Our next mid-size car needs a climate control panel for its centre console, from which driver and passenger set heating and cooling separately.
The panel is also the controller that drives the car's air flaps.

1. Volume is 300,000 a year. The aim is 35 euros each, electronics included, tooling apart.
2. Each side has a rotary temperature control covering 10 °C in half-degree steps. Each step is felt, at 20 to 45 mN·m. The value shown must stay right when the zones are linked or the car recalls a setting.
3. Each side also switches its seat heater through three levels, and shows the level.
4. Eleven functions each need a key: defrost, three air outlets, recirculation, rear window, automatic, auxiliary heater, cooling, off and zone linking. Richer versions add up to five, so the face must already have their places.
5. The fan goes up and down, with seven levels shown.
6. Symbols are lit at night and stay upright at every setting.
7. Key faces are at least 18 × 9 mm, with 2.5 to 4.5 N and 1 to 2.5 mm of travel anywhere on the key.
8. A brief 100 N push on any control does no damage.
9. The panel senses cabin temperature and sun at its face.
10. Space is 300 mm wide, 115 mm high and 65 mm deep over everything except plugs. Mass is at most 500 g.
11. It mounts on four console bosses for 4.2 mm screws: a lower pair 97 mm apart, and an upper pair 251.4 mm apart and 56.3 mm higher. All four lie 22 mm behind the trim panel that covers our flange.
12. The car switches the 12 V supply (9 to 16 V). The panel takes at most 12 W at 12 V. The harness has three latching plugs at 3 mm pitch, with 8, 12 and 14 ways.
13. It works from -40 to +85 °C. Dust and splashed drinks must not stop it.

---

## What the face must hold

Eleven keys and five spare places make sixteen. At the smallest allowed width, one row takes 16 × 18 = 288 mm of the 300 mm, with no room for the temperature controls. So there are two tiers: six keys along the top, and ten places round the fan control between the knobs. The knobs stand 178 mm apart, and their numeral rings are 56.4 mm across.

| Question | Chosen | Alternative, and why it loses |
|---|---|---|
| Temperature | endless knob, eleven lit numerals | potentiometer with a printed scale: shows a false value once the zones are linked |
| Seat heater | key in the middle of the knob, on a fixed holder | key on the knob itself: its symbol turns. Two more keys in the top row: each shrinks from 24.9 to about 18 mm, with nothing to spare |
| Fan | two keys, each 28 × 10.8 mm | third knob with its ring: leaves about 32 mm on each side, one column of keys, and adds a third encoder. Rocker, 56 × 11 mm: moves less than 1 mm within 12 mm of its middle, and takes more than 4.5 N within about 16 mm of it |
| Switches | one silicone mat with 15 domes | 15 bought switches: more to buy and place, and the common flat ones travel well under 1 mm |
| Rotation sensing | own slotted rotor and a small light barrier | bought encoder: the fixed tube through it is 31.6 mm across, so it would be a special |
| Housing | PC-ABS | aluminium: deck and skirt are about 60 cm³, so it adds 60 × (2.7 - 1.13) = 94 g and gives 546 g |

The price aim settles the mat and the encoder.

## Keys that do not tilt or stick

A finger presses a wide key at its end, about 12 mm from the axis. Guide friction then raises the force by 1 / (1 - 2 × 0.1 × 12 / L). I estimate the dome at 3.3 N. An 8 mm guide gives 4.7 N, which is too much. A 20 mm guide gives 3.8 N, and its 0.2 mm of play lets the key's end drop by only 0.12 mm. This length puts the board 26 mm behind the flange and sets most of the depth behind it.

Each cap is wedged and snapped onto a hollow slider. The slider is also the light well: its stem presses the dome, and two lamps shine up beside it. Each indicator has its own light pipe outside the well, over an LED in a rubber hood, so the symbol's light stays out. The contact closes at 1.2 mm. At 1.7 mm the skirt lands on a housing pad. The two fan keys stand on the same sliders, without an indicator. So a press 12 mm from their middle also takes 3.3 / (1 - 2 × 0.1 × 12 / 20) = 3.8 N, and they too move 1.7 mm.

## A knob round a key that stands still

The knob snaps onto a rotor, which runs on the holder's tube. The seat key's slider runs inside that tube. A wave washer draws the rotor back and keeps the knob on a collar of the housing.

The rotor has 24 notches, 1.3 mm deep. Two clicks are 30 degrees, one numeral and 1 °C. The detent is a strip 0.15 × 4 mm over a 19 mm span. Flat, it would have a rate of 48 × 214 / 19³ = 1.5 N/mm; the legs of its bent nose lower this to about 1.0 N/mm. Near a crest it is bent 2.0 mm, which gives 2.0 N. The flank slopes by 29 degrees there, and friction of 0.1 adds 6, so the torque is about 2.0 × tan 35° × 21 = 29 mN·m.

## Where 100 N goes

No hard push should reach the board.

| Control | Lands on | Pressure |
|---|---|---|
| Key | two skirt walls on an 8 mm pad | 100 / (2 × 8 × 1.1) = 5.7 MPa |
| Knob | collar, about 160 mm² | 0.6 MPa |
| Seat key | slotted ledge of the knob, about 73 mm² | 1.4 MPa |

## A long face made of several mouldings

The fascia is 215 mm long. Its two middle posts sit in round holes and the other six in slots. A shrinkage scatter of 0.2 % moves the farthest post 0.2 mm, and its slot gives 0.5 mm each way. The bright trims are located by close holes left of the middle, and their other posts stand in slots.

The sensor stands 1 mm above the fascia. Its body is 22 mm in front of the board, away from the board's heat.

## Materials and processes

At this volume every plastic piece earns a mould.

| Pieces | Material | Process and what it asks |
|---|---|---|
| Housing, rear cover | PC-ABS | injection moulding; even walls, cored bosses, side cores for the housing's latch windows |
| Fascia | black PC | polished tool; gate on a hidden edge |
| 13 key caps, 2 seat keys, 2 numeral rings | translucent PC | moulding, paint, lasered symbols |
| 5 blanks | PC-ABS | moulding, paint |
| 2 knobs, 2 holders, fan surround | PC-ABS | moulding; white holders for light, opaque surround |
| 2 trims, 2 knob rings | ABS | moulding, chromium plating; rounded edges |
| 15 sliders, 2 rotors | acetal | moulding; runs well on PC-ABS |
| 19 light pipes, 3 light guides, 4 colour arcs | PC | polished tools; hidden gates |
| 4 mounting bushes | PA6 | moulding, heat staking |
| Switch mat | silicone | compression moulding round 15 carbon pills |
| 2 detent springs | stainless 301 | strip, multi-slide forming |
| Board | FR4, four layers | assembly, coating |

Bought parts are the contact pills, the sensor, two light barriers, two wave washers, seven 2.9 × 13 screws and the electronic components.

## Order of assembly

1. Lay numeral guides, arcs and numeral rings on the housing. Add the fascia and top trim, and stake.
2. Add fan guide, surround and fan trim, and stake. Stake in the bushes.
3. Press the light pipes into the sliders and seat keys.
4. With the housing face down, insert the greased key sliders, the washers and the rotors. Snap on knobs and rings. Add detent springs, holders and seat sliders.
5. Back the sliders with a plate, and press on seat keys, caps and blanks from the front.
6. Lay on mat and board, latch the cover and drive the screws.

## Check against the brief

The model still has the light barriers; the magnetic sensors named below are not yet in it.

| Need | Verdict |
|---|---|
| 1 Price | not costed; the mat, own encoder and plated ABS serve it. The full cost, magnetic sensors included, must be set against the 35 euros before release |
| 2 Temperature | 24 clicks a turn and a lit numeral for each whole degree; two neighbours together can show a half: met. Torque: to be tested; about 29 mN·m, or 32 at friction 0.14 |
| 3 Seat heaters | met, three windows each |
| 4 Functions | met: eleven keys, five places under blanks |
| 5 Fan | met, seven bars |
| 6 Symbols | upright: met. Brightness: to be tested |
| 7 Keys | size met: smallest sides 24.9 and 10.8 mm, spare places 20.5 × 10.1 mm. Travel met: 1.7 mm on every key, the fan's included. Force to be tested, on the fan keys too: about 3.3 to 4 N with greased guides, but above 4.5 N at a corner if they run dry |
| 8 100 N | to be tested, above all at key ends, the fan's included |
| 9 Sensor | thermistor and sun photodiode at the face: met. True cabin temperature: not shown; the error from the panel's own heat must be worked out and corrected |
| 10 Space, mass | space met: 265.8 × 101.4 × 57.5 mm over bushes and knobs, of 300 × 115 × 65. Mass: 452 g calculated, 48 g under the limit; to be confirmed by weighing with the fitted board |
| 11 Mounting | met: pairs 97 and 251.4 mm apart, 56.3 mm between them in height, seats 22 mm behind the flange's face; 5 mm bores |
| 12 Electrical | plug openings met, for 8, 12 and 14 ways; about 10 W estimated, to be tested. The circuit for 9 to 16 V and for driving the flaps is still to be worked out |
| 13 Environment | missed where a drink reaches a knob's light barrier; all else to be tested |

I accept these weak spots, except dry guides and the drink at the light barrier:

- Dry guides, at a friction of 0.2, take a press 12 mm out to 3.3 / (1 - 2 × 0.2 × 12 / 20) = 4.3 N, and one at a key's corner above the 4.5 N allowed. This stays open until a grease is found that lasts from -40 to +85 °C.
- There is no gasket. Closed domes and a coated board resist splashes, but a drink poured round a knob can reach its light barrier. Magnetic sensors under the board's coating, with a magnet ring on each rotor, must replace it before release, and the price rises. Three things have to be worked out: poles that give a sure count at each of the 24 clicks, enough field across the 3.4 mm from rotor to board, and a hold for the ring on acetal that lasts from -40 to +85 °C. Their count is to be tested with a drink round the knob.
- A spare place becomes a key only with a new guide in the housing and a new dome in the mat.
- The seat windows lose some light at their pipes' shoulders, so their LEDs need matching.
- The knob rings depend on a tight spigot to stay free of rattle. The first plated rings must still show that grip after a spell at 85 °C.

design.py (build123d, millimetres) builds the pieces and their assembly, and ends with product, the parts list, where each made piece names the folder of its shop programs. Its other words: bodies: what moves as one, the first standing still; joins: how the copies of a body hold; joints: a tree, each at 0 in the pose drawn; holds_by: the pair that keeps a setting, or hand, or load; flexible: thin and springy; stops: copies that meet at the end of a range; order: each copy with the way it comes from, and how far; show: about six seconds of the product at work; stands: false if it is held, hung or bolted down; mounted: what a wall, door or bench holds; bends: pressed aside as the other moves; part_of: the larger machine; yearly: how many are made in a year; spec: the ratings, loads, sizes and flows of such a product. Part 1 of 2:

FILE: design.py
"""Heights count from the face of the housing's flange."""
from functools import cache
from math import asin, cos, degrees, pi, radians, sin, tan

from build123d import *


DRAFT, FINE = 1, 0.5  # degrees: on walls, and on ribs and guides
PLAY, GRIP = 0.2, 0.03  # across a running fit, and the crush on each side of a tight one
GATE_ROOM = 0.7  # left free in front of a gate's vestige

# Housing
HALF_WIDTH, TOP_EDGE, LOW_EDGE, WAIST_EDGE, LOBE_R = 125, 52.8, -37.3, -31, 36
WALL, DECK, FLOOR, RIM, BACK = 1.8, 2.2, 2, -22, -38.5  # walls and depths
SIDE_NOTCH = [(HALF_WIDTH, 28.2), (117.8, 21), (117.8, 10.8), (HALF_WIDTH, 7.4)]
SIDE_SLOT, SIDE_PAD_Y, RIB_X, LOW_NOTCH_R = (HALF_WIDTH, -4.8), 33, 31.3, 12.2
BEZEL_X, BEZEL_Y, BEZEL_FOOT, BEZEL_H, STRIP_X, STRIP_Y = 117.5, 48.6, 7, 6, 81, -28.1
LOW_EAR, SIDE_EAR, EAR_T, EAR_HOLE = (48.5, -40.5), (125.7, 15.8), 3, 8
BUSH_R, BUSH_H, BUSH_BORE = 7.2, 3.5, 5  # clears a 4.2 dashboard screw
FLARE_D, FLARE_H = 9.6, 0.8  # a bush's rim, heat staked flush behind its ear
LATCHES = [(x, TOP_EDGE) for x in (-89, 0, 89)] + [(x, LOW_EDGE) for x in (-70, 70)]
LATCH_W, LATCH_H, LATCH_Z, PAD_X = 8, 3, -19, 53.5
LATCH_WINDOW, LATCH_WINDOW_Z = (LATCH_W + 0.8, 2.3), LATCH_Z + 0.85  # 0.3 free behind the barb; its ramp centres the cover

# Fascia, trims and sensor
FASCIA_X, FASCIA_TOP, FASCIA_LOW, FASCIA_Z, FASCIA_T, COLLAR, SEAM = 107.5, 40, -24.8, 4.2, 2, 3, 0.3
TRIM_X, TRIM_LOW, TRIM_ARM, TRIM_TOP, TRIM_H, TRIM_BACK_H, TRIM_NOTCH = 83.5, 33.3, 46.5, 51.3, 7, 4.5, (5, 1.8)
FRAME_X, FRAME_Y, FRAME_H = 33.6, 10.1, 8.3
SURROUND_X, SURROUND_Y, SURROUND_H, TAB = 30.3, 8.5, 7.5, (64, 5, 1.5)
SENSOR, SENSOR_R, SENSOR_Z, DISH_R, PIN_PITCH = (0, 28.7), 2.8, -4, 5.3, 2.54
ARC_R, ARC_W, ARC_SPAN, ARC_TURN = 29.8, 2.2, 21.5, 11.8
POST_D, HEAD_D, HEAD_H = 2, 4, 0.8  # heat stakes
POST_HOLE, TRIM_HOLE, SLOT_PLAY, POST_BOSS = POST_D + 0.4, POST_D + 0.15, 0.8, 4.6  # a slot is SLOT_PLAY longer than it is wide

# Keys
FACE, CAP_T, SKIRT, CROWN_R, TRAVEL, GAP = 8, 1.8, 1.1, 80, 1.7, 0.5
TOP_W, TOP_H, TOP_GAP, TOP_PITCH, TOP_Y = 24.9, 11.9, 0.8, 26.8, 42.4
CLUSTER_X, CLUSTER_Y, SPLIT_X, SPLIT_Y = 54.6, 21.4, 28.5, 5.3
WINDOW, WINDOW_X, TOP_WINDOW_Y, CORNER_WINDOW_Y, WIDE_WINDOW_Y = (6.5, 2.2), 7.9, -2.9, 5.2, 2.9
FAN_BARS, FAN_PITCH, BAR, FINGER_W, FINGER_Y, LINK = 7, 8.2, (6, 1.2), 3, 7.75, (56, 1.5)
KEY_WELL, SEAT_WELL, WELL_T = (22.2, 8), (18.6, 11), 0.9  # the sliders' light wells at their tops
STEM, NOTCH_Y, CELL_Y, TIP_W, SHOULDER = 7.8, -1.35, 2.8, 2, 0.5  # a key's well is notched for the light pipes on each side of its stem
GUIDE_T, GUIDE_END, FOOT, STOP_W, STOP_H = 1, -20, -21.5, 8, 0.3
CATCH, BARB, BARB_W, DROP, EYE_H, LEG_T = 11, 0.5, 1.1, 0.25, 1.9, 1.3  # a catch lies CATCH down its well and slopes by DROP, which draws the cap home
BLANK_LEGS, BLANK_CATCH = (5.2, 5.2), 0.4 - DECK

# Knobs
KNOB_X, KNOB_R, KNOB_TOP_R, KNOB_LOW, KNOB_TOP, KNOB_H = 89, 20.4, 19.4, 4.5, 15.5, 19
SEAT_R, SEAT_FLAT_R, SEAT_WINDOW_R, SEAT_WINDOW_SPAN, SEAT_WINDOW_TURN, SOCKET_H = 15.4, 13.9, (10.9, 13.3), 29, 35.5, 1.2
SEAT_ROD_R, SEAT_TIP_R, SEAT_TIP_Z, SEAT_LEDGE_R, LEDGE_ROOT, FUNNEL = 1.5, 0.85, -22.4, 13.9, 0.5, 0.5  # the seat pipes' rods, and the ledge that backs them
DIAL_R, DIAL_H, DIAL_UNDER, DIAL_FOOT, LUG_R, LUG_ANGLES, LUG_HOLE = 28.2, 7, 5.4, 1.2, 31, (140, 165.5, 178), 1.7
FOOT_SLOT_ANGLE, FOOT_NOTCH_ANGLE = 97.5, 122
HOLDER_R, HOLDER_T, HOLDER_TOP, HOLDER_GAP, CELL_R, LAMP_R, NUMERAL_STEP = 27.5, 1.4, 5.6, 0.5, 21.6, 23.8, 30
COMB_R, COMB_T, COMB_H, ROD_R, ROD_END = 26.4, 1.3, 1.5, 1.25, -24  # the numerals' light guide
SLEEVE_R, SLEEVE_T, STEP_Z, VANE_R, VANE_Z, VANE_H = 15.9, 1.3, -3.9, 19.1, -22.6, 3
DETENTS, CAM_R, CAM_DEPTH, CAM_Z, CONE_H, END_FLOAT = 24, 21, 1.3, -7.5, 2.5, 0.15
KNOB_BORE, KNOB_MOUTH, SNAP_Z, ROTOR_TOP, TONGUE_W, KNOB_BARB_W, THRUST_R = 17.15, 17.23, 8, 10, 8, 4, (18.4, 20)
RING_ROOM = 0.2  # free behind the knob's barbs when the bright ring is seated
WASHER_R, WASHER_T, WASHER_H, WASHER_SEAT = (18, 19.5), 0.2, 1.35, 0.7  # its free height, and the depth of its recess
LEAF_L, LEAF_SPAN, LEAF_W, LEAF_T, LEAF_Y, LEAF_Z = 22, 19, 4, 0.15, -23.6, -6.4
NOSE_H, NOSE_SLOPE, LEAF_BEND_R = 5.3, 60, 0.7

# Board, mat and cover
BOARD_Z, BOARD_T, BOARD_INSET, COVER_INSET, MAT_T, PIPE_END, ARC_END, HOOD_H = -26, 1.6, 4.2, 3.5, 1, -22.7, -23.3, 1.5
DOME_R, DOME_TOP_R, WEB, WEB_H, PILL_R, PILL_T, STROKE, PRELOAD = 4.5, 3.5, 0.8, 1.8, 2, 0.5, 1.5, 0.3
GLOW_X, GLOW_Y, BREATHER_Y, BREATHER_D, PILOT_D, PILOT_L = 7.2, 1.5, 3.6, 0.8, 2.5, 7.5
BARRIER, BOSS_R, BOSS_HOLE_R = (4, 5.5, 5.7), 3, 1.2
HEADERS, HEADER_Y, HEADER_PITCH = [(-22, 4), (20, 6), (50, 7)], 27.5, 3  # x and pin pairs; latching Micro-Fit 3.0 headers, no two alike
VENTS = (72, 41)


def lean(height, angle=FINE):
    return height * tan(radians(angle))


def polar(radius, angle, x=0):
    """A point at an angle from twelve o'clock, about a centre on the knobs' line."""
    return x + radius * sin(radians(angle)), radius * cos(radians(angle))


def both_sides(*points):
    return [(side * x, y) for x, y in points for side in (-1, 1)]


def spots(places, *points):
    """Where some points lie, seen from each of several places."""
    return [tuple((at * Pos(point)).position)[:2] for at in places for point in points]


# Places
MAT_Z, UNDER, SEAT_UNDER, SKIRT_Z, SEAT_SKIRT = BOARD_Z + MAT_T, FACE - CAP_T, KNOB_H - CAP_T, STOP_H + TRAVEL, SNAP_Z + TRAVEL
HOLDER_Z = MAT_Z + HOLDER_GAP
RING_CATCH = SNAP_Z - GRIP - RING_ROOM
KEY_LEGS, LEG_Y = (KEY_WELL[0] - 2 * WELL_T, KEY_WELL[1] / 2 - NOTCH_Y - 2 * WELL_T), (KEY_WELL[1] / 2 + NOTCH_Y) / 2
SEAT_LEGS = (SEAT_WELL[0] - 2 * WELL_T, SEAT_WELL[1] - 2 * WELL_T)
NOSE_X = NOSE_H / tan(radians(NOSE_SLOPE))
KNOBS, EARS = both_sides((KNOB_X, 0)), both_sides(LOW_EAR, SIDE_EAR)
TOP_ROW = [((k - 2.5) * TOP_PITCH, TOP_Y) for k in range(6)]
CORNER_X, CORNER_Y = (CLUSTER_X + SPLIT_X + GAP / 2) / 2, (CLUSTER_Y + SPLIT_Y + GAP / 2) / 2
WIDE_X, WIDE_Y, SIDE_X = SPLIT_X / 2, (CLUSTER_Y + FRAME_Y + GAP) / 2, (CLUSTER_X + FRAME_X + GAP) / 2
KEYS = {"Top key left": [Pos(p) for p in TOP_ROW[:3]], "Top key right": [Pos(p) for p in TOP_ROW[3::2]],
        "Recirculation key": [Pos(TOP_ROW[4])], "Heater key": [Pos(WIDE_X, WIDE_Y)],
        "Auto key": [Pos(-CORNER_X, CORNER_Y)], "Sync key": [Pos(CORNER_X, -CORNER_Y)],
        "Corner key": [Rot(Z=turn) * Pos(CORNER_X, CORNER_Y) for turn in (0, 180)],
        "Fan key": [Pos(p) for p in both_sides((WIDE_X, 0))]}
WINDOWS = {"Top key left": [(-WINDOW_X, TOP_WINDOW_Y)], "Top key right": [(WINDOW_X, TOP_WINDOW_Y)],
           "Recirculation key": both_sides((WINDOW_X, TOP_WINDOW_Y)), "Heater key": [(WINDOW_X, WIDE_WINDOW_Y)],
           "Auto key": both_sides((WINDOW_X, CORNER_WINDOW_Y)), "Sync key": [(WINDOW_X, -CORNER_WINDOW_Y)],
           "Corner key": [(WINDOW_X, CORNER_WINDOW_Y)]}
WELL_OF = {kind: Pos(0, y) * Rot(Z=180 * (y > 0)) * Pos(0, CELL_Y) for kind, ((_, y), *_) in WINDOWS.items()}
WINDOWS["Fan key"], WELL_OF["Fan key"] = [], Pos(0, 0)  # the fan's level shows in bars above its keys
WELLS = [at * WELL_OF[kind] for kind in KEYS for at in KEYS[kind]]
PIPE_PLACES = [at * Pos(x, y) * Rot(Z=180 * (x < 0)) for kind in KEYS for at in KEYS[kind] for x, y in WINDOWS[kind]]
PIPES, SLIDERS = spots(PIPE_PLACES, (0, 0)), spots(WELLS, (0, 0))
WIDE_BLANKS, SIDE_BLANKS = [(-WIDE_X, WIDE_Y), *both_sides((WIDE_X, -WIDE_Y))], both_sides((SIDE_X, 0))
DOMES = SLIDERS + KNOBS
BREATHERS = [(x, y + BREATHER_Y) for x, y in DOMES]
BACKLIGHTS = spots(WELLS, *both_sides((GLOW_X, GLOW_Y))) + both_sides((KNOB_X - GLOW_X, 0), (KNOB_X + GLOW_X, 0))
SEAT_TURNS, SEAT_PIPE_R = (-SEAT_WINDOW_TURN, 0, SEAT_WINDOW_TURN), sum(SEAT_WINDOW_R) / 2
NUMERALS = [k * NUMERAL_STEP for k in range(-5, 6)]
NUMERAL_LAMPS = [polar(LAMP_R, a, x) for x, _ in KNOBS for a in NUMERALS]
SEAT_LAMPS = [polar(SEAT_PIPE_R, a, x) for x, _ in KNOBS for a in SEAT_TURNS]
ARC_STEM_R = ARC_R + 1.5
ARC_LAMPS = [polar(ARC_STEM_R, a, x) for x, _ in KNOBS for a in (-ARC_TURN, ARC_TURN)]
FAN_LAMPS = [((k - FAN_BARS // 2) * FAN_PITCH, FINGER_Y) for k in range(FAN_BARS)]
BARRIERS = [(x, -VANE_R) for x, _ in KNOBS]
HOLDER_TABS = (-75, -15, 15, 75)
DIAL_POSTS = [polar(LAMP_R, a) for a in (45, 135, 225, 315)]
FASCIA_PINS, FASCIA_SLOTS = both_sides((20, 28)), both_sides((61.5, 19), (61.5, -19), (103.5, 33))
FASCIA_RESTS = both_sides((7, 26), (11, 31), (34, 28), (48, 28))  # carry a push on the fascia
TRIM_ENDS, TRIM_POSTS, FRAME_POSTS = both_sides((81.7, 42)), both_sides((TOP_PITCH, 34.7)), both_sides((32.1, 6), (32.1, -6))
MIDDLE_SCREW = (-7.5, 32.5)  # holds the board up to the top keys against their domes
SCREWS, PILOTS = [*both_sides((96, 39), (56, 0), (23, -19.5)), MIDDLE_SCREW], both_sides((74, 31))
MAT_POSTS = [(0, -19.5), *both_sides((38, 0), (1.5 * TOP_PITCH, 34))]
COVER_POSTS = [(0, TOP_Y), (0, 19.5), (0, -19.5), (-2 * TOP_PITCH, TOP_Y), (2 * TOP_PITCH, TOP_Y + 1), *KNOBS]


def level(z):
    return Plane.XY.offset(z)


def corners(*points):
    return [vertices().sort_by_distance(p)[0] for p in points]


def top_edges():
    return faces().sort_by(Axis.Z)[-1].edges()


def pull(amount, angle=DRAFT, mode=Mode.ADD):
    """Extrudes the open sketch with draft, so that it narrows on its way."""
    solids = []
    for solid in extrude(amount=amount, mode=Mode.PRIVATE).solids():
        start, *sides, _ = solid.faces().sort_by(Axis.Z, reverse=amount < 0)
        solids.append(solid.draft(sides, Plane(start.center(), z_dir=(0, 0, amount)), angle))
    add(solids, mode=mode)


def drill(points, diameter, z0=-DECK, z1=0):
    with Locations(*[(x, y, (z0 + z1) / 2) for x, y in points]):
        Cylinder(diameter / 2, z1 - z0, mode=Mode.SUBTRACT)


def spin(*profile):
    """Revolves a profile of (radius, height) points."""
    with BuildPart() as part:
        with BuildSketch(Plane.XZ):
            Polygon(*profile, align=None)
        revolve(axis=Axis.Z)
    return part.part


@cache
def sector(inner, outer, span):
    """Part of a ring, centred on twelve o'clock."""
    with BuildSketch() as sketch:
        Circle(outer)
        Circle(inner, mode=Mode.SUBTRACT)
        Polygon((0, 0), polar(2 * outer, span / 2), polar(2 * outer, -span / 2), align=None, mode=Mode.INTERSECT)
    return sketch.sketch


def stakes(points, root, staked):
    """Posts through the housing: with heads as staked, or as moulded and longer by the same volume."""
    end = -DECK - (0 if staked else HEAD_H * (HEAD_D / POST_D) ** 2)
    with BuildPart() as part:
        with BuildSketch(level(root)), Locations(*points):
            Circle(POST_D / 2 + lean(root + DECK))
        pull(end - root, FINE)
        if staked:
            with BuildSketch(level(-DECK)), Locations(*points):
                Circle(HEAD_D / 2)
            extrude(amount=-HEAD_H)
    return part.part


def barbs(catch, wall, width, reach=BARB, ramp=1.5, drop=DROP):
    """Two barbs facing each other across x: a catch that drops toward the wall, and a ramp above it (below, if negative)."""
    with BuildPart() as part:
        with BuildSketch(Plane.XZ):
            Polygon((wall + 0.2, catch - drop * (1 + 0.2 / reach)), (wall - reach, catch), (wall - reach, catch + ramp / 5), (wall + 0.2, catch + ramp), align=None)
            mirror(about=Plane.YZ)
        extrude(amount=width / 2, both=True)
    return part.part


def eye_level(catch):
    """The middle of a latch window whose lower edge presses on a sloping catch."""
    return catch - DROP + GRIP + EYE_H / 2


@cache
def outline(inset=0):
    """The flange's outline, or a line that follows it further in."""
    side, low, waist = HALF_WIDTH - inset, LOW_EDGE + inset, WAIST_EDGE + inset
    with BuildSketch() as sketch:
        Polygon((-20, WAIST_EDGE), (LOW_EAR[0], WAIST_EDGE), (LOW_EAR[0], LOW_EDGE), (HALF_WIDTH, LOW_EDGE), *SIDE_NOTCH[::-1],
                (HALF_WIDTH, TOP_EDGE), (-20, TOP_EDGE), align=None)
        if inset:
            offset(amount=-inset, kind=Kind.INTERSECTION)
        with Locations(LOW_EAR):
            Circle(LOW_NOTCH_R + inset, mode=Mode.SUBTRACT)
        fillet(corners((side, low)), LOBE_R - inset)
        fillet(corners(*[(x - inset, y) for x, y in SIDE_NOTCH[1:3]]), 4 + inset)
        fillet(corners(*SIDE_NOTCH[::3], (side, TOP_EDGE), (LOW_EAR[0] + LOW_NOTCH_R + inset, low), (LOW_EAR[0] - LOW_NOTCH_R, waist)), 2.5)
        with Locations(SIDE_SLOT):
            Rectangle(4 + 2 * inset, 6 + 2 * inset, mode=Mode.SUBTRACT)
        mirror(about=Plane.YZ)
    return sketch.sketch


def fascia_field(grow):
    with BuildSketch() as sketch:
        with Locations((0, (FASCIA_TOP + FASCIA_LOW) / 2)):
            RectangleRounded(2 * (FASCIA_X + grow), FASCIA_TOP - FASCIA_LOW + 2 * grow, 6 + grow)
    return sketch.sketch


def trim_field(grow):
    with BuildSketch() as sketch:
        with Locations((0, (TRIM_LOW + TRIM_ARM) / 2)):
            RectangleRounded(2 * (TRIM_X + grow), TRIM_ARM - TRIM_LOW + 2 * grow, 3 + grow)
    return sketch.sketch


@cache
def bezel_corners():
    """The raised matt frame at the two upper corners."""
    with BuildSketch() as sketch:
        left = TOP_ROW[-1][0] + (TOP_W + TOP_GAP + GAP) / 2
        Polygon((left, BEZEL_FOOT), (BEZEL_X, BEZEL_FOOT), (BEZEL_X, BEZEL_Y), (left, BEZEL_Y), align=None)
        fillet(corners((BEZEL_X, BEZEL_Y)), 11)
        add([fascia_field(SEAM), trim_field(SEAM)], mode=Mode.SUBTRACT)
        with Locations(KNOBS[1]):
            Circle(DIAL_R + SEAM, mode=Mode.SUBTRACT)
        mirror(about=Plane.YZ)
    return sketch.sketch


def dial_foot(grow):
    """The right numeral ring's sunk flange with its three lugs."""
    with BuildSketch() as sketch:
        add(sector(DIAL_R - 1.3 - grow, LUG_R - 0.5 + grow, 70 + 4 * grow), rotation=-150)
        add(sector(DIAL_R - 1.3 - grow, LUG_R + 0.5 + grow, 50 + 4 * grow), rotation=-115)
        with Locations(*[polar(LUG_R, a) for a in LUG_ANGLES]):
            Circle(2.2 + grow)
    return sketch.sketch


def guide_end(well, top, wall=0):
    """The size of a guide's bore, or of its wall, at its rear end."""
    return [side + PLAY + 2 * (lean(top - GUIDE_END) + wall) for side in well]


def guide_room(well, top, end, wall=0):
    """A guide's bore, drafted like its slider; with a wall, its outside."""
    with BuildPart() as part:
        with BuildSketch(level(GUIDE_END)):
            Rectangle(*guide_end(well, top, wall))
        pull(end - GUIDE_END, -FINE if wall else FINE)
    return part.part


def key_guides(end, wall=0):
    return [at * guide_room(KEY_WELL, UNDER, end, wall) for at in WELLS]


def make_bezel():
    with BuildPart() as part:
        with BuildSketch():
            with Locations((0, (STRIP_Y + FASCIA_LOW - SEAM) / 2)):
                Rectangle(2 * STRIP_X, FASCIA_LOW - SEAM - STRIP_Y)
            with Locations(*KNOBS):
                Circle(DIAL_R + SEAM, mode=Mode.SUBTRACT)
            add(bezel_corners())
        pull(BEZEL_H, FINE)
        chamfer(edges().group_by(Axis.Z)[-1].sort_by(Axis.Y)[0], 0.6)
    return part.part

def make_housing():
    blank_hole = [side - 2 * lean(UNDER - 0.4 - BLANK_CATCH) for side in BLANK_LEGS]
    with BuildPart() as part:
        with BuildSketch():
            add(outline())
        pull(RIM, -DRAFT)
        chamfer(top_edges(), 0.25)
        with BuildSketch(level(-1)):  # latch pads and locating pads
            with Locations(*[(x, TOP_EDGE) for x, _ in LATCHES[:3]]):
                Rectangle(LATCH_W + 4, 1)
            with Locations(*both_sides((PAD_X, TOP_EDGE))):
                Rectangle(5.5, 1)
            with Locations(*both_sides((HALF_WIDTH, SIDE_PAD_Y))):
                Rectangle(0.8, 7)
        pull(RIM + 1, -DRAFT)
        with BuildSketch(level(RIM)):  # ears
            with Locations(LOW_EAR):
                Polygon((-10.3, 12.5), (-10.3, 2), (-5, -4.8), (5, -4.8), (10.3, 2), (15, 3.4), (15, 12.5), align=None)
                Circle(BUSH_R - 0.2)
            with Locations(SIDE_EAR):
                Circle(BUSH_R + 2)
                with Locations((10.8, 0)):
                    Rectangle(10, 20, mode=Mode.SUBTRACT)
            mirror(about=Plane.YZ)
        extrude(amount=EAR_T)
        drill(EARS, EAR_HOLE, RIM, RIM + EAR_T)
        drill(EARS, FLARE_D + 0.4, RIM, RIM + FLARE_H)
        with BuildSketch(level(-DECK)):
            add(outline(WALL))
        pull(RIM + DECK, -DRAFT, Mode.SUBTRACT)
        with Locations(*[(x + dx, y, 0) for x, y in both_sides((RIB_X, TOP_EDGE)) for dx in (-1.7, 1.7)]):
            Box(1.4, 1.6, 6, mode=Mode.SUBTRACT)
        with Locations(*[(x, y, LATCH_WINDOW_Z) for x, y in LATCHES]):
            Box(LATCH_WINDOW[0], 5, LATCH_WINDOW[1], mode=Mode.SUBTRACT)
        add(make_bezel())
        with BuildSketch(level(-DECK)):
            add(bezel_corners())
            offset(amount=-WALL)
        pull(BEZEL_H + DECK - 2, mode=Mode.SUBTRACT)
        with BuildSketch():
            with Locations(KNOBS[1]):
                add(dial_foot(0.35))
                add(sector(LUG_R, LUG_R + 1.9, 13), rotation=-FOOT_SLOT_ANGLE)
            mirror(about=Plane.YZ)
        extrude(amount=-DIAL_FOOT, mode=Mode.SUBTRACT)
        # key stops, guides, bosses and posts
        with BuildSketch():
            for kind in KEYS:
                with Locations(*KEYS[kind]):
                    Rectangle(STOP_W, key_plan(kind).bounding_box().size.Y)
        extrude(amount=STOP_H)
        add(key_guides(-DECK, GUIDE_T))
        add(key_guides(STOP_H), mode=Mode.SUBTRACT)
        with BuildSketch(level(-DECK)), Locations(*SCREWS):
            Circle(BOSS_R)
        pull(BOARD_Z + DECK, FINE)
        for end in (0, BOARD_Z):  # each boss is cored from both ends
            with BuildSketch(level(end)), Locations(*SCREWS):
                Circle(BOSS_HOLE_R)
            pull(BOARD_Z / 2 - end, FINE, Mode.SUBTRACT)
        with BuildSketch(level(-DECK)):
            with Locations(*MAT_POSTS):
                Circle(1.6)
            with Locations(*PILOTS):
                Circle(2)
        pull(MAT_Z + DECK, FINE)
        with Locations(*[(x, y, MAT_Z) for x, y in MAT_POSTS]):
            Cylinder(0.8, 1.8)
        with Locations(*PILOTS):  # pilots enter the board before its sensors enter their holes
            add(spin((0, MAT_Z), (PILOT_D / 2, MAT_Z), (PILOT_D / 2, BOARD_Z - BOARD_T), (0.6, BOARD_Z - PILOT_L), (0, BOARD_Z - PILOT_L)))
        with BuildSketch(), Locations(*KNOBS):  # collars on which the knobs run, and which take a push on knob or seat key
            Circle(THRUST_R[1])
            Circle(THRUST_R[0], mode=Mode.SUBTRACT)
        pull(KNOB_LOW)
        with BuildSketch(), Locations(*KNOBS), PolarLocations(LAMP_R - 0.8, 360 // NUMERAL_STEP, NUMERAL_STEP / 2):  # light walls between the numerals
            Rectangle(3.8, 1.2)
        pull(DIAL_UNDER - 0.2)
        with BuildSketch(), Locations(*KNOBS):  # ribs that line up the colour arcs, with a gap at each arc's gate
            add(sector(ARC_R + 3.1, ARC_R + 4.1, 3 * ARC_TURN))
            for angle in (-ARC_TURN, ARC_TURN):
                add(sector(ARC_R, ARC_R + 5, ARC_TURN / 2), rotation=angle, mode=Mode.SUBTRACT)
        pull(1.5)
        with BuildSketch(level(-DECK)), Locations(*KNOBS):  # seats for the detent springs' ends, open to the rear
            with Locations(*both_sides((LEAF_SPAN / 2 + 1.5, LEAF_Y))):
                Rectangle(3, 2.6)
            with Locations((0, LEAF_Y + 1)):
                Rectangle(LEAF_L + 0.6, 2, mode=Mode.SUBTRACT)
        pull(LEAF_Z - 0.2 + DECK, FINE)
        drill(KNOBS, 2 * WASHER_R[1] + 0.3, z1=WASHER_SEAT - DECK)
        with BuildSketch():
            with Locations(*FASCIA_PINS):
                Circle(POST_BOSS / 2)
            with Locations(*FASCIA_SLOTS):
                SlotOverall(POST_BOSS + SLOT_PLAY, POST_BOSS)
            with Locations(*FASCIA_RESTS):
                Circle(1.2)
        pull(FASCIA_Z)
        # openings for rotors, light, tabs and posts
        with BuildSketch():
            with Locations(*KNOBS):
                Circle(SLEEVE_R + SLEEVE_T + 0.5)
                for angle in HOLDER_TABS:
                    add(sector(HOLDER_R - HOLDER_T + 0.1, HOLDER_R - 0.1, 8.4), rotation=angle)
            with Locations(*NUMERAL_LAMPS):
                Circle(ROD_R + 0.2)
            with Locations(*ARC_LAMPS):
                Circle(1.45)
            with Locations(SENSOR):
                Circle(SENSOR_R + 1)
            with Locations(*FAN_LAMPS):
                Rectangle(FINGER_W + 0.4, BAR[1] + 0.2)
            with Locations(*WIDE_BLANKS, *SIDE_BLANKS):
                Rectangle(*blank_hole)
            with Locations(*both_sides(*[polar(LUG_R, a, KNOB_X) for a in LUG_ANGLES[:2]])):
                Circle(LUG_HOLE / 2)
        extrude(amount=-DECK, mode=Mode.SUBTRACT)
        dial_posts = [(x + dx, dy) for x, _ in KNOBS for dx, dy in DIAL_POSTS]
        drill(FASCIA_PINS + dial_posts, POST_HOLE, z1=DIAL_UNDER)
        close_posts = TRIM_POSTS + FRAME_POSTS
        drill([(x, y) for x, y in close_posts if x < 0], TRIM_HOLE)  # close holes on the left set the trims to the keys
        with BuildSketch(level(-DECK)):  # the far posts stand in slots, which take up the scatter of shrinkage
            with Locations(*[(x, y) for x, y in close_posts if x > 0]):
                SlotOverall(TRIM_HOLE + SLOT_PLAY, TRIM_HOLE)
            with Locations(*FASCIA_SLOTS, *TRIM_ENDS):
                SlotOverall(POST_HOLE + SLOT_PLAY, POST_HOLE)
        extrude(amount=DECK + FASCIA_Z, mode=Mode.SUBTRACT)
        with Locations(*WIDE_BLANKS, *SIDE_BLANKS):
            add(barbs(BLANK_CATCH, blank_hole[0] / 2, BARB_W))
    return part.part


def make_cover():
    with BuildPart() as part:
        with BuildSketch(level(LATCH_Z)):
            add(outline(WALL))
        pull(BACK - LATCH_Z)
        fillet(faces().sort_by(Axis.Z)[0].edges(), 1)
        with BuildSketch(level(LATCH_Z)):
            add(outline(WALL))
        extrude(amount=LATCH_H)
        for x, y in LATCHES:
            out = 1 if y > 0 else -1
            with BuildSketch(Plane.YZ.offset(x)):
                Polygon(*[(y - out * d, LATCH_Z + z) for d, z in ((2.2, 0), (0.75, 0), (0.75, 0.6), (2.2, LATCH_H))], align=None)
            extrude(amount=LATCH_W / 2, both=True)
        with BuildSketch(level(LATCH_Z + LATCH_H)):
            add(outline(COVER_INSET))
        pull(BACK + FLOOR - LATCH_Z - LATCH_H, FINE, Mode.SUBTRACT)
        chamfer(faces().sort_by(Axis.Z)[-1].inner_wires()[0].edges(), 0.6)
        seat = BOARD_Z - BOARD_T
        with BuildSketch(level(BACK + FLOOR)):
            with Locations(*SCREWS):
                Circle(5.3)
            with Locations(*COVER_POSTS):
                Circle(1.6)
        pull(seat - BACK - FLOOR)
        with BuildSketch(level(BACK + FLOOR)):  # crossed ribs stiffen the floor under the seat keys
            with Locations(*KNOBS):
                Rectangle(66, 1.3)
                Rectangle(1.3, 2 * TOP_EDGE)
            add(outline(WALL + 1), mode=Mode.INTERSECT)
        pull(6, FINE)
        with BuildSketch(level(BACK)), Locations(*SCREWS):
            Circle(3.6)
        pull(seat - FLOOR - BACK, mode=Mode.SUBTRACT)
        drill(SCREWS, 3.3, seat - FLOOR, seat)
        with BuildSketch(level(BACK)):
            for x, pairs in HEADERS:
                with Locations((x, HEADER_Y - 1.8)):  # with room for the plug's latch, whose lever stands clear of the cover
                    RectangleRounded(pairs * HEADER_PITCH + 5.5, 14, 1)
            with Locations(*both_sides(VENTS)), GridLocations(4.5, 0, 6, 1):
                SlotOverall(9, 2, rotation=90)
        extrude(amount=FLOOR, mode=Mode.SUBTRACT)
    return part.part


def make_fascia(staked=True):
    top = FASCIA_Z + FASCIA_T
    with BuildPart() as part:
        with BuildSketch(level(FASCIA_Z)):
            add(fascia_field(0))
            add(trim_field(SEAM), mode=Mode.SUBTRACT)
            with Locations(*KNOBS):
                Circle(DIAL_R + SEAM, mode=Mode.SUBTRACT)
            with Locations(*both_sides((KNOB_X + DIAL_R, 0))):
                Rectangle(2 * DIAL_R + 28, -2 * FASCIA_LOW - 1.6, mode=Mode.SUBTRACT)
            add(faces().sort_by(SortBy.AREA)[-1], mode=Mode.REPLACE)
        extrude(amount=FASCIA_T)
        fillet(top_edges(), 0.4)
        with BuildSketch(level(FASCIA_Z)):  # collar round the keys
            RectangleRounded(2 * (CLUSTER_X + GAP + 1.4), 2 * (CLUSTER_Y + GAP + 1.4), 3.2)
        extrude(amount=-COLLAR)
        with BuildSketch(level(FASCIA_Z - COLLAR)):
            RectangleRounded(2 * (CLUSTER_X + GAP), 2 * (CLUSTER_Y + GAP), 2)
        pull(COLLAR + FASCIA_T, -DRAFT, Mode.SUBTRACT)
        chamfer(faces().sort_by(Axis.Z)[-1].inner_wires()[0].edges(), 1)
        with Locations(SENSOR):
            add(spin((0, FASCIA_Z), (SENSOR_R + 0.2, FASCIA_Z), (SENSOR_R + 0.2, top - 0.9), (DISH_R - 1.2, top - 0.9), (DISH_R, top), (0, top)), mode=Mode.SUBTRACT)
        with BuildSketch(level(FASCIA_Z)), Locations(*KNOBS):
            for angle in (-ARC_TURN, ARC_TURN):
                add(sector(ARC_R - 0.1, ARC_R + ARC_W + 0.1, ARC_SPAN + 0.3), rotation=angle)
        extrude(amount=FASCIA_T, mode=Mode.SUBTRACT)
        add(stakes(FASCIA_PINS + FASCIA_SLOTS, FASCIA_Z, staked))
    return part.part


def make_arc():
    with BuildPart() as part:
        with BuildSketch():  # foot behind the fascia
            add(sector(ARC_R, ARC_R + 3, ARC_SPAN))
        pull(FASCIA_Z - 0.05, FINE)
        with BuildSketch(level(FASCIA_Z - 0.05)):
            add(sector(ARC_R + 0.04, ARC_R + ARC_W, ARC_SPAN - 0.2))
        extrude(amount=FASCIA_T + 0.5)
        fillet(top_edges(), 0.4)
        with BuildSketch(), Locations((0, ARC_STEM_R)):
            Circle(1.3)
        pull(ARC_END, FINE)
    return part.part


def make_top_trim(staked=True):
    with BuildPart() as part:
        with BuildSketch():
            add(trim_field(0))
        pull(TRIM_H, FINE)
        fillet(top_edges(), 1.5)
        with BuildSketch():
            with Locations((0, (TOP_Y + TRIM_TOP) / 2)):
                RectangleRounded(2 * TOP_ROW[-1][0] + TOP_W, TRIM_TOP - TOP_Y, 1.5)
            with Locations(*both_sides((RIB_X, TRIM_TOP))):
                RectangleRounded(*TRIM_NOTCH, 0.5, mode=Mode.SUBTRACT)
        pull(TRIM_BACK_H, FINE)
        with BuildSketch(), Locations(*TOP_ROW):
            RectangleRounded(TOP_W + TOP_GAP, TOP_H + TOP_GAP, 1.2)
        pull(TRIM_H, -FINE, Mode.SUBTRACT)
        add(stakes(TRIM_ENDS + TRIM_POSTS, 0, staked))
    return part.part


def make_fan_trim(staked=True):
    with BuildPart() as part:
        with BuildSketch():
            RectangleRounded(2 * FRAME_X, 2 * FRAME_Y, 1.8)
        pull(FRAME_H, FINE)
        fillet(top_edges(), 0.7)
        with BuildSketch():
            Rectangle(2 * SURROUND_X + 0.3, 2 * SURROUND_Y + 0.3)
        pull(FRAME_H, -FINE, Mode.SUBTRACT)
        chamfer(faces().sort_by(Axis.Z)[-1].inner_wires()[0].edges().filter_by(Axis.Y), 0.8, 1.6, reference=faces().sort_by(Axis.Z)[-1])
        Box(2 * FRAME_X + 1, TAB[1] + 0.3, 2 * TAB[2], mode=Mode.SUBTRACT)
        add(stakes(FRAME_POSTS, 0, staked))
    return part.part


def make_surround():
    with BuildPart() as part:
        with BuildSketch():
            Rectangle(2 * SURROUND_X, 2 * SURROUND_Y)
        pull(SURROUND_H, FINE)
        with Locations((0, 0, TAB[2] / 2)):
            Box(*TAB)
        with BuildSketch():
            RectangleRounded(2 * SPLIT_X + 0.3, 2 * (CLUSTER_Y - WIDE_Y) + 0.8, 0.8)
        pull(SURROUND_H, -FINE, Mode.SUBTRACT)
        with BuildSketch(), Locations(*[(x, y + 0.2) for x, y in FAN_LAMPS]):  # a dark slot for each bar of the fan level
            Rectangle(BAR[0] + 0.2, BAR[1] + 0.6)
        pull(SURROUND_H, -FINE, Mode.SUBTRACT)
        with Locations((0, FINGER_Y + 0.2, 0)):  # rebate that holds the light guide down
            Box(LINK[0] + 2 * GATE_ROOM, BAR[1] + 0.6, 2 * (LINK[1] - GRIP), mode=Mode.SUBTRACT)
    return part.part


def make_fan_guide():
    """A clear finger for each bar of the fan level, on a thin link."""
    with BuildPart() as part:
        with BuildSketch():
            half = [(FINGER_W / 2 - 0.3, ROD_END), (FINGER_W / 2, -DECK), (FINGER_W / 2, LINK[1]), (BAR[0] / 2, SURROUND_H - 1), (BAR[0] / 2, SURROUND_H - 0.1)]
            with GridLocations(FAN_PITCH, 0, FAN_BARS, 1):
                Polygon(*half, *[(-x, y) for x, y in half[::-1]], align=None)
            Rectangle(*LINK, align=(Align.CENTER, Align.MIN))
        extrude(amount=BAR[1] / 2, both=True)
    return part.part


def shell(plan, low, face, edge=0.7):
    """A crowned cap over a plan, hollow from below."""
    with BuildPart() as part:
        with BuildSketch(level(low)):
            add(plan)
        pull(face + 1 - low, FINE)
        with Locations((0, 0, face - CROWN_R)):
            Cylinder(CROWN_R, 80, rotation=(90, 90, 0), mode=Mode.INTERSECT)
        fillet(top_edges(), edge)
        with BuildSketch(level(low)):
            add(plan)
            offset(amount=-SKIRT, kind=Kind.INTERSECTION)
        pull(face - CAP_T - low, FINE, Mode.SUBTRACT)
    return part.part


@cache
def legs(size, root, catch):
    """Two latch legs that wedge into a well of that size, each with a window for a barb."""
    span, width = (side + 2 * GRIP for side in size)
    with BuildPart() as part:
        with BuildSketch(level(root)), GridLocations(span - LEG_T, 0, 2, 1):
            Rectangle(LEG_T, width)
        pull(catch - 1.6 - root, FINE)
        with Locations((0, 0, eye_level(catch))):
            Box(2 * span, BARB_W + PLAY, EYE_H, mode=Mode.SUBTRACT)
    return part.part


def key_plan(kind):
    with BuildSketch() as sketch:
        if kind in ("Heater key", "Fan key", "Wide blank"):
            RectangleRounded(SPLIT_X - GAP, 2 * (CLUSTER_Y - WIDE_Y), 0.9)
        elif kind == "Side blank":
            RectangleRounded(2 * (CLUSTER_X - SIDE_X), 2 * SPLIT_Y - GAP, 0.9)
        elif kind in ("Auto key", "Sync key", "Corner key"):
            at = KEYS[kind][0].position
            Rectangle(2 * (CLUSTER_X - CORNER_X), 2 * (CLUSTER_Y - CORNER_Y))
            with Locations(-at):
                RectangleRounded(2 * (FRAME_X + GAP), 2 * (FRAME_Y + GAP), 2.2, mode=Mode.SUBTRACT)
            fillet([v for v in vertices() if abs(v.X) > CLUSTER_X - CORNER_X - 0.01 or abs(v.Y) > CLUSTER_Y - CORNER_Y - 0.01], 0.9)
        else:
            RectangleRounded(TOP_W, TOP_H, 1)
    return sketch.sketch


def make_key(kind):
    with BuildPart() as part:
        add([shell(key_plan(kind), SKIRT_Z, FACE), WELL_OF[kind] * Pos(0, LEG_Y) * legs(KEY_LEGS, UNDER, UNDER - CATCH)])
        if WINDOWS[kind]:
            with BuildSketch(level(UNDER)), Locations(*WINDOWS[kind]):
                Rectangle(WINDOW[0] + 0.1, WINDOW[1] + 0.1)
            extrude(amount=CAP_T, mode=Mode.SUBTRACT)
    return part.part


def make_blank(kind):
    with BuildPart() as part:
        add([shell(key_plan(kind), 0, FACE - 0.4), legs(BLANK_LEGS, UNDER - 0.4, BLANK_CATCH)])
    return part.part

def make_pipe():
    """Stands in its slider's foot, with a shoulder under the cap."""
    head, tip = WINDOW[0] / 2, TIP_W / 2
    with BuildPart() as part:
        with BuildSketch():
            Polygon((tip, PIPE_END), (tip, GUIDE_END), (tip + 0.5, GUIDE_END), (head, UNDER - 1.5), (head, FACE - 0.3), (-head, FACE - 0.3), (-head, UNDER), (-head - SHOULDER, UNDER),
                    (-head - SHOULDER, UNDER - 1.5), (-tip - 0.5, GUIDE_END), (-tip, GUIDE_END), (-tip, PIPE_END), align=None)
        extrude(amount=WINDOW[1] / 2, both=True)
    return part.part

def light_well(plan, top):
    """A light well on a foot. Its stem has a floor that presses the dome; the lamps shine up beside it, into one room under the cap."""
    catch, wall, size = top - CATCH, WELL_T + lean(CATCH), plan.bounding_box().size
    with BuildPart() as part:
        with BuildSketch(level(FOOT)):
            Rectangle(*guide_end((size.X, size.Y), top, GUIDE_T - 0.1))
        extrude(amount=GUIDE_END - FOOT)
        with BuildSketch(level(top)):
            add(plan)
        pull(GUIDE_END - top, -FINE)
        with BuildSketch(level(top)):
            add(plan)
            offset(amount=-WELL_T, kind=Kind.INTERSECTION)
        pull(-CATCH, FINE, Mode.SUBTRACT)
        for width, mode, end, draft in ((STEM - 2 * wall, Mode.INTERSECT, GUIDE_END, FINE), (STEM + 0.6, Mode.SUBTRACT, FOOT, -FINE)):
            with BuildSketch(level(catch)):
                add(plan)
                offset(amount=-wall, kind=Kind.INTERSECTION)
                Rectangle(width, size.Y, mode=mode)
            pull(end - catch, draft, Mode.SUBTRACT)
    return part.part


def make_slider():  # its notches clear the gate on each pipe's shoulder
    notch_x = WINDOW_X - WINDOW[0] / 2 - SHOULDER - GATE_ROOM
    with BuildSketch() as plan:
        Rectangle(*KEY_WELL)
        with Locations(*both_sides((notch_x + KEY_WELL[0] / 2, NOTCH_Y))):
            Rectangle(*KEY_WELL, align=(Align.CENTER, Align.MAX), mode=Mode.SUBTRACT)
    with BuildPart() as part:
        add(light_well(plan.sketch, UNDER))
        with Locations((0, LEG_Y)):
            add(barbs(UNDER - CATCH, KEY_LEGS[0] / 2 - lean(CATCH), BARB_W))
        with BuildSketch(level(FOOT)), Locations(*both_sides((WINDOW_X, -CELL_Y))):
            Rectangle(TIP_W - 2 * GRIP, WINDOW[1] - 2 * GRIP)
        extrude(amount=GUIDE_END - FOOT, mode=Mode.SUBTRACT)
    return part.part


def make_seat_slider():  # its foot has a funnel under each light pipe, on both sides so that it fits either way round
    (width, depth), hole = guide_end(SEAT_WELL, SEAT_UNDER, GUIDE_T - 0.1), SEAT_TIP_R + PLAY / 2
    with BuildSketch() as plan:
        Rectangle(*SEAT_WELL)
    with BuildPart() as part:
        add([light_well(plan.sketch, SEAT_UNDER), barbs(SEAT_UNDER - CATCH, SEAT_LEGS[0] / 2 - lean(CATCH), BARB_W)])
        with BuildSketch(level(FOOT)):
            with Locations((0, depth / 2)):
                Rectangle(width, SEAT_LEDGE_R, align=(Align.CENTER, Align.MIN))
            Circle(SEAT_LEDGE_R, mode=Mode.INTERSECT)
            mirror(about=Plane.XZ)
        extrude(amount=GUIDE_END - FOOT)
        fillet(faces().filter_by(Plane.XY).sort_by_distance((0, SEAT_PIPE_R, GUIDE_END))[0].inner_wires()[0].edges(), LEDGE_ROOT)
        with Locations(*[(*polar(SEAT_PIPE_R, a + turn), GUIDE_END) for a in SEAT_TURNS for turn in (0, 180)]):
            CounterSinkHole(hole, hole + FUNNEL, GUIDE_END - FOOT, 90)
    return part.part


def make_seat_key():
    with BuildPart() as part:
        add(spin((0, KNOB_H), (0, SEAT_UNDER), (SEAT_R - 1.3, SEAT_UNDER), (SEAT_R - 1.2, SEAT_SKIRT), (SEAT_R, SEAT_SKIRT), (SEAT_R - 0.08, KNOB_H - 0.9), (SEAT_FLAT_R, KNOB_H)))
        with BuildSketch(level(SEAT_UNDER)):  # sockets for the light pipes
            add(sector(SEAT_WINDOW_R[0] - 1, SEAT_R - 1, 3 * SEAT_WINDOW_TURN + 3))
        extrude(amount=-SOCKET_H)
        with BuildSketch(level(SEAT_UNDER - SOCKET_H)):
            for angle in SEAT_TURNS:
                add(sector(*SEAT_WINDOW_R, SEAT_WINDOW_SPAN), rotation=angle)
        extrude(amount=SOCKET_H + CAP_T, mode=Mode.SUBTRACT)
        add(legs(SEAT_LEGS, SEAT_UNDER, SEAT_UNDER - CATCH))
    return part.part


def make_seat_pipe():
    root = SEAT_UNDER - SOCKET_H
    neck = SEAT_ROD_R - lean(root - GUIDE_END)
    with BuildPart() as part:
        with BuildSketch(level(root)):  # only the head's ends are tight, and only in the socket
            add(sector(SEAT_WINDOW_R[0] + 0.05, SEAT_WINDOW_R[1] - 0.05, SEAT_WINDOW_SPAN + 0.2))
        pull(SOCKET_H + CAP_T - 0.2)
        with Locations((0, SEAT_PIPE_R)):  # the rod is caught between the key's socket and the slider's funnel
            add(spin((0, root), (SEAT_ROD_R, root), (neck, GUIDE_END), (SEAT_TIP_R, GUIDE_END - neck + SEAT_TIP_R), (SEAT_TIP_R, SEAT_TIP_Z), (0, SEAT_TIP_Z)))
    return part.part


def make_knob():
    with BuildPart() as part:
        add(spin((KNOB_R - 1.8, KNOB_LOW), (KNOB_R, KNOB_LOW), (KNOB_TOP_R, KNOB_TOP), (KNOB_MOUTH, KNOB_TOP), (KNOB_BORE, SNAP_Z), (KNOB_BORE, SNAP_Z - 3)))
        with BuildSketch(level(SNAP_Z)):  # ledges key the tongues and stop the seat key; barbs for rotor and ring
            Circle(KNOB_BORE + 0.5)
            Circle(SEAT_R - 1.4, mode=Mode.SUBTRACT)
            with PolarLocations(0, 2, angular_range=180):
                Rectangle(2 * KNOB_R, TONGUE_W + 0.05, mode=Mode.SUBTRACT)
        extrude(amount=-2)
        add(barbs(SNAP_Z, KNOB_BORE, KNOB_BARB_W, 0.65, -1.5, 0))
        add(barbs(SNAP_Z, KNOB_BORE, KNOB_BARB_W), rotation=(0, 0, 90))
    return part.part


def make_knob_ring():
    bore, spigot = SEAT_R + 0.55, KNOB_MOUTH + GRIP
    with BuildPart() as part:
        with BuildSketch(Plane.XZ):
            with BuildLine():
                Polyline((bore + 1.2, KNOB_H), (bore + 0.1, KNOB_H - 0.9), (bore, KNOB_TOP), (KNOB_TOP_R + 0.1, KNOB_TOP), (KNOB_TOP_R + 0.1, KNOB_TOP + 0.8))
                RadiusArc((KNOB_TOP_R + 0.1, KNOB_TOP + 0.8), (bore + 1.2, KNOB_H), -2.9)
            make_face()
        revolve(axis=Axis.Z)
        with BuildSketch(level(KNOB_TOP)):  # a tight spigot and latch tongues
            Circle(spigot)
            Circle(bore, mode=Mode.SUBTRACT)
            Rectangle(TONGUE_W + 3, 2 * KNOB_R, mode=Mode.SUBTRACT)
        pull(-1.5, FINE)
        with BuildSketch(level(KNOB_TOP)):
            Circle(spigot)
            Circle(bore, mode=Mode.SUBTRACT)
            Rectangle(TONGUE_W + 0.1, 2 * KNOB_R, mode=Mode.INTERSECT)
        pull(RING_CATCH - 1.6 - KNOB_TOP, FINE)
        with Locations((0, 0, eye_level(RING_CATCH))):
            Box(KNOB_BARB_W + PLAY, 2 * KNOB_R, EYE_H, mode=Mode.SUBTRACT)
    return part.part


def make_dial(side, staked=True):
    """A numeral ring: side is 1 on the right, -1 on the left."""
    with BuildPart() as part:
        add(spin((DIAL_R - 1.3, 0), (DIAL_R, 0), (DIAL_R - 0.1, DIAL_H - 0.6), (DIAL_R - 0.7, DIAL_H), (KNOB_R + 0.6, DIAL_H), (KNOB_R + 0.6, DIAL_UNDER), (DIAL_R - 1.4, DIAL_UNDER)))
        with BuildSketch():
            add(dial_foot(0))
            with Locations(*[polar(LUG_R, a) for a in LUG_ANGLES[:2]]):
                Circle(LUG_HOLE / 2, mode=Mode.SUBTRACT)
            add(sector(DIAL_R + 0.5, LUG_R + 1, 2.5), rotation=-FOOT_NOTCH_ANGLE, mode=Mode.SUBTRACT)
        extrude(amount=-DIAL_FOOT)
        add(stakes(DIAL_POSTS, DIAL_UNDER, staked))
        if side < 0:
            mirror(about=Plane.YZ, mode=Mode.REPLACE)
    return part.part


def make_comb():  # leads each lamp's light up to its numeral's cell; the numeral ring clamps it by three pins
    with BuildPart() as part:
        with BuildSketch():
            Circle(COMB_R)
            Circle(COMB_R - COMB_T, mode=Mode.SUBTRACT)
            with Locations(*[polar(LAMP_R, a) for a in NUMERALS]):
                Circle(ROD_R + 0.7)
        extrude(amount=COMB_H)
        with BuildSketch(level(COMB_H)), PolarLocations(COMB_R - COMB_T / 2, 3, NUMERAL_STEP / 2):
            Circle(0.6)
        pull(DIAL_UNDER + GRIP - COMB_H, FINE)
        with BuildSketch(), Locations(*[polar(LAMP_R, a) for a in NUMERALS]):
            Circle(ROD_R)
        pull(ROD_END, FINE)
    return part.part


def make_rotor():  # a cone between vanes and cam leads the detent spring on
    top, shoulder = ROTOR_TOP, -DECK - END_FLOAT
    bore = SLEEVE_R - lean(top - STEP_Z)
    with BuildPart() as part:
        add(spin((VANE_R - 0.7, VANE_Z), (VANE_R + 0.3, VANE_Z), (VANE_R + 0.42, CAM_Z - CONE_H), (CAM_R + 0.1, CAM_Z), (CAM_R + 0.1, shoulder), (SLEEVE_R + SLEEVE_T, shoulder),
                 (bore + SLEEVE_T, top), (bore, top), (SLEEVE_R, STEP_Z), (VANE_R - 0.9, STEP_Z)))
        for length in (shoulder - CAM_Z, -CONE_H):  # V notches that meet in sharp crests
            with BuildSketch(level(CAM_Z)):
                Circle(CAM_R + 1)
                Polygon(*[polar(CAM_R if k % 2 else CAM_R - CAM_DEPTH, k * 180 / DETENTS) for k in range(2 * DETENTS)], align=None, mode=Mode.SUBTRACT)
            pull(length, -FINE, Mode.SUBTRACT)
        with BuildSketch(level(VANE_Z)), PolarLocations(VANE_R, DETENTS):
            Rectangle(3, pi * VANE_R / DETENTS)
        extrude(amount=VANE_H, mode=Mode.SUBTRACT)
        for width, depth in ((KNOB_R, 4.2), (1.4, 11)):  # two latch tongues stay standing
            with BuildSketch(level(top)), GridLocations(0, TONGUE_W + width, 1, 2):
                Rectangle(2 * KNOB_R, width)
            pull(-depth, FINE, Mode.SUBTRACT)
        with Locations((0, 0, SNAP_Z - EYE_H / 2)):
            Box(2 * KNOB_R, KNOB_BARB_W + PLAY, EYE_H, mode=Mode.SUBTRACT)
    return part.part


def make_washer():  # at its free height; it draws the rotor back, and so the knob onto its collar
    rims = [Spline(*[(*polar(r, a), (WASHER_H - WASHER_T) / 2 * cos(radians(3 * a))) for a in range(0, 360, 15)], periodic=True).edge() for r in WASHER_R]
    with BuildPart() as part:
        extrude(Face.make_surface_from_curves(*rims), WASHER_T, dir=(0, 0, 1))
    return part.part


def make_holder():
    floor, web, ledge = HOLDER_Z + HOLDER_T, HOLDER_TOP - HOLDER_T, LEAF_Z - 0.4
    rim, foot = 0.23, SLEEVE_R - PLAY / 2 + lean(STEP_Z - floor)
    tube = foot - lean(web - floor)
    with BuildPart() as part:
        add(spin((foot - HOLDER_T + 0.1, HOLDER_Z), (HOLDER_R, HOLDER_Z), (HOLDER_R - rim, -DECK), (HOLDER_R - HOLDER_T + rim, -DECK), (HOLDER_R - HOLDER_T, floor),
                 (foot, floor), (tube, web), (tube - 0.6, HOLDER_TOP), (0, HOLDER_TOP), (0, web), (tube - HOLDER_T, web)))
        with BuildSketch(level(-DECK)):
            for angle in HOLDER_TABS:
                add(sector(HOLDER_R - HOLDER_T + rim, HOLDER_R - rim, 8), rotation=angle)
        pull(DECK - 0.2, FINE)
        with BuildSketch(level(floor)), PolarLocations((CELL_R + HOLDER_R - 0.5) / 2, 10, -45, 270, endpoint=True):  # a light cell for each numeral
            Rectangle(HOLDER_R - 0.5 - CELL_R, HOLDER_T)
        pull(-DECK - HEAD_H - 0.3 - floor, FINE)
        with BuildSketch(level(floor)):  # ribs shut the detent spring into its seats
            with Locations(*both_sides((LEAF_SPAN / 2 + 0.5, LEAF_Y - 0.5))):
                Rectangle(HOLDER_T, 3.6)
            Circle(HOLDER_R - 0.5, mode=Mode.INTERSECT)
        pull(ledge - floor, FINE)
        with BuildSketch(level(ledge)), Locations((0, -HOLDER_R)):
            Rectangle(LEAF_SPAN + 8, 12)
        pull(-DECK - ledge, -FINE, Mode.SUBTRACT)
        add(guide_room(SEAT_WELL, SEAT_UNDER, web, GUIDE_T))
        add(guide_room(SEAT_WELL, SEAT_UNDER, HOLDER_TOP), mode=Mode.SUBTRACT)
        chamfer(faces().filter_by(Plane.XY).sort_by_distance((0, 0, GUIDE_END))[0].inner_wires()[0].edges(), LEDGE_ROOT)  # clears the radius at the slider's foot
        drill([polar(SEAT_PIPE_R, a) for a in SEAT_TURNS], 2 * SEAT_ROD_R + 0.8, web, HOLDER_TOP)
        drill([polar(LAMP_R, a) for a in NUMERALS], 2.6, HOLDER_Z, floor)
        with Locations((0, -VANE_R, HOLDER_Z + HOLDER_T / 2)):
            Box(BARRIER[0] + 1, BARRIER[1] + 0.6, HOLDER_T, mode=Mode.SUBTRACT)
    return part.part


def make_leaf():
    with BuildPart() as part:
        with BuildSketch(Plane.XZ):
            with BuildLine():
                FilletPolyline(*[(x, z + LEAF_T / 2) for x, z in ((-LEAF_L / 2, 0), (-NOSE_X, 0), (0, NOSE_H), (NOSE_X, 0), (LEAF_L / 2, 0))], radius=LEAF_BEND_R + LEAF_T / 2)
            trace(line_width=LEAF_T)
        extrude(amount=LEAF_W / 2, both=True)
    return part.part


def make_bush(staked=True):
    """With its rim as staked, or as moulded and longer by the same volume."""
    bore, shank, flare = BUSH_BORE / 2, EAR_HOLE / 2 - 0.1, FLARE_D / 2
    tip, end = shank - 0.05, -EAR_T - FLARE_H * (flare ** 2 - shank ** 2) / (shank ** 2 - bore ** 2)
    rim = [(bore, -EAR_T), (flare, -EAR_T), (flare, FLARE_H - EAR_T), (tip, FLARE_H - EAR_T)] if staked else [(bore, end), (tip, end)]
    with BuildPart() as part:
        add(spin(*rim, (shank, 0), (BUSH_R, 0), (BUSH_R - 0.05, BUSH_H), (BUSH_R - 0.7, BUSH_H), (bore + 0.1, BUSH_H - 1.5)))
    return part.part


def make_mat():  # 55 Shore A and light-tight; closed domes shield the contacts; domes and pips stand 0.3 into what they press
    top, pill = FOOT + PRELOAD, BOARD_Z + STROKE + PILL_T
    with BuildPart() as part:
        with BuildSketch(level(BOARD_Z)):
            Rectangle(2 * KNOB_X, 2 * 23)
            with Locations((0, TOP_Y - 2.2)):
                RectangleRounded(160, 16.4, 2)
            with Locations(*PILOTS):
                Rectangle(9, 26)
            with Locations(*KNOBS):
                Circle(HOLDER_R)
            with Locations(*BACKLIGHTS, *FAN_LAMPS, *NUMERAL_LAMPS):
                Circle(1.45, mode=Mode.SUBTRACT)
            with Locations(*MAT_POSTS):
                Circle(0.85, mode=Mode.SUBTRACT)
            with Locations(*PILOTS):
                Circle(PILOT_D / 2 + 0.05, mode=Mode.SUBTRACT)
            with Locations(*SCREWS):
                SlotOverall(8, 6.4, rotation=90, mode=Mode.SUBTRACT)
            with Locations(*BARRIERS):
                Rectangle(BARRIER[0] + 1, BARRIER[1] + 0.6, mode=Mode.SUBTRACT)
            with Locations(*DOMES):
                Circle(DOME_R, mode=Mode.SUBTRACT)
        extrude(amount=MAT_T)
        for lamps, bore in ((PIPES, 3.8), (SEAT_LAMPS, 3)):  # a hood keeps each indicator's light to its own pipe
            with BuildSketch(level(MAT_Z)), Locations(*lamps):
                Circle(bore / 2 + 0.75)
            extrude(amount=HOOD_H)
            drill(lamps, bore, BOARD_Z, MAT_Z + HOOD_H)
        with BuildSketch(level(MAT_Z)), Locations(*KNOBS), PolarLocations(VANE_R, 3, 90):  # pips keep each holder up against the housing
            Circle(1)
        extrude(amount=HOLDER_GAP + PRELOAD)
        with Locations(*DOMES):
            add(spin((DOME_R, BOARD_Z), (DOME_R + WEB, BOARD_Z), (DOME_R + WEB, MAT_Z), (DOME_TOP_R, MAT_Z + WEB_H), (DOME_TOP_R, top), (0, top),
                     (0, pill), (PILL_R, pill), (PILL_R, MAT_Z + WEB_H), (DOME_TOP_R - WEB, MAT_Z + WEB_H), (DOME_R, MAT_Z)))
    return part.part


def make_pill():
    with BuildPart() as part:
        with BuildSketch():
            Circle(PILL_R)
        extrude(amount=PILL_T)
    return part.part


def make_board():  # the domes breathe through it; one pilot has a slot
    with BuildPart() as part:
        with BuildSketch():
            add(outline(BOARD_INSET))
            with Locations(*SCREWS):
                Circle(1.6, mode=Mode.SUBTRACT)
            with Locations(PILOTS[0]):
                Circle((PILOT_D + 0.1) / 2, mode=Mode.SUBTRACT)
            with Locations(PILOTS[1]):
                SlotOverall(PILOT_D + 1.1, PILOT_D + 0.1, mode=Mode.SUBTRACT)
            with Locations(*BREATHERS):
                Circle(BREATHER_D / 2, mode=Mode.SUBTRACT)
            with Locations(SENSOR), GridLocations(PIN_PITCH, PIN_PITCH, 2, 2):
                Circle(0.5, mode=Mode.SUBTRACT)
        extrude(amount=BOARD_T)
    return part.part
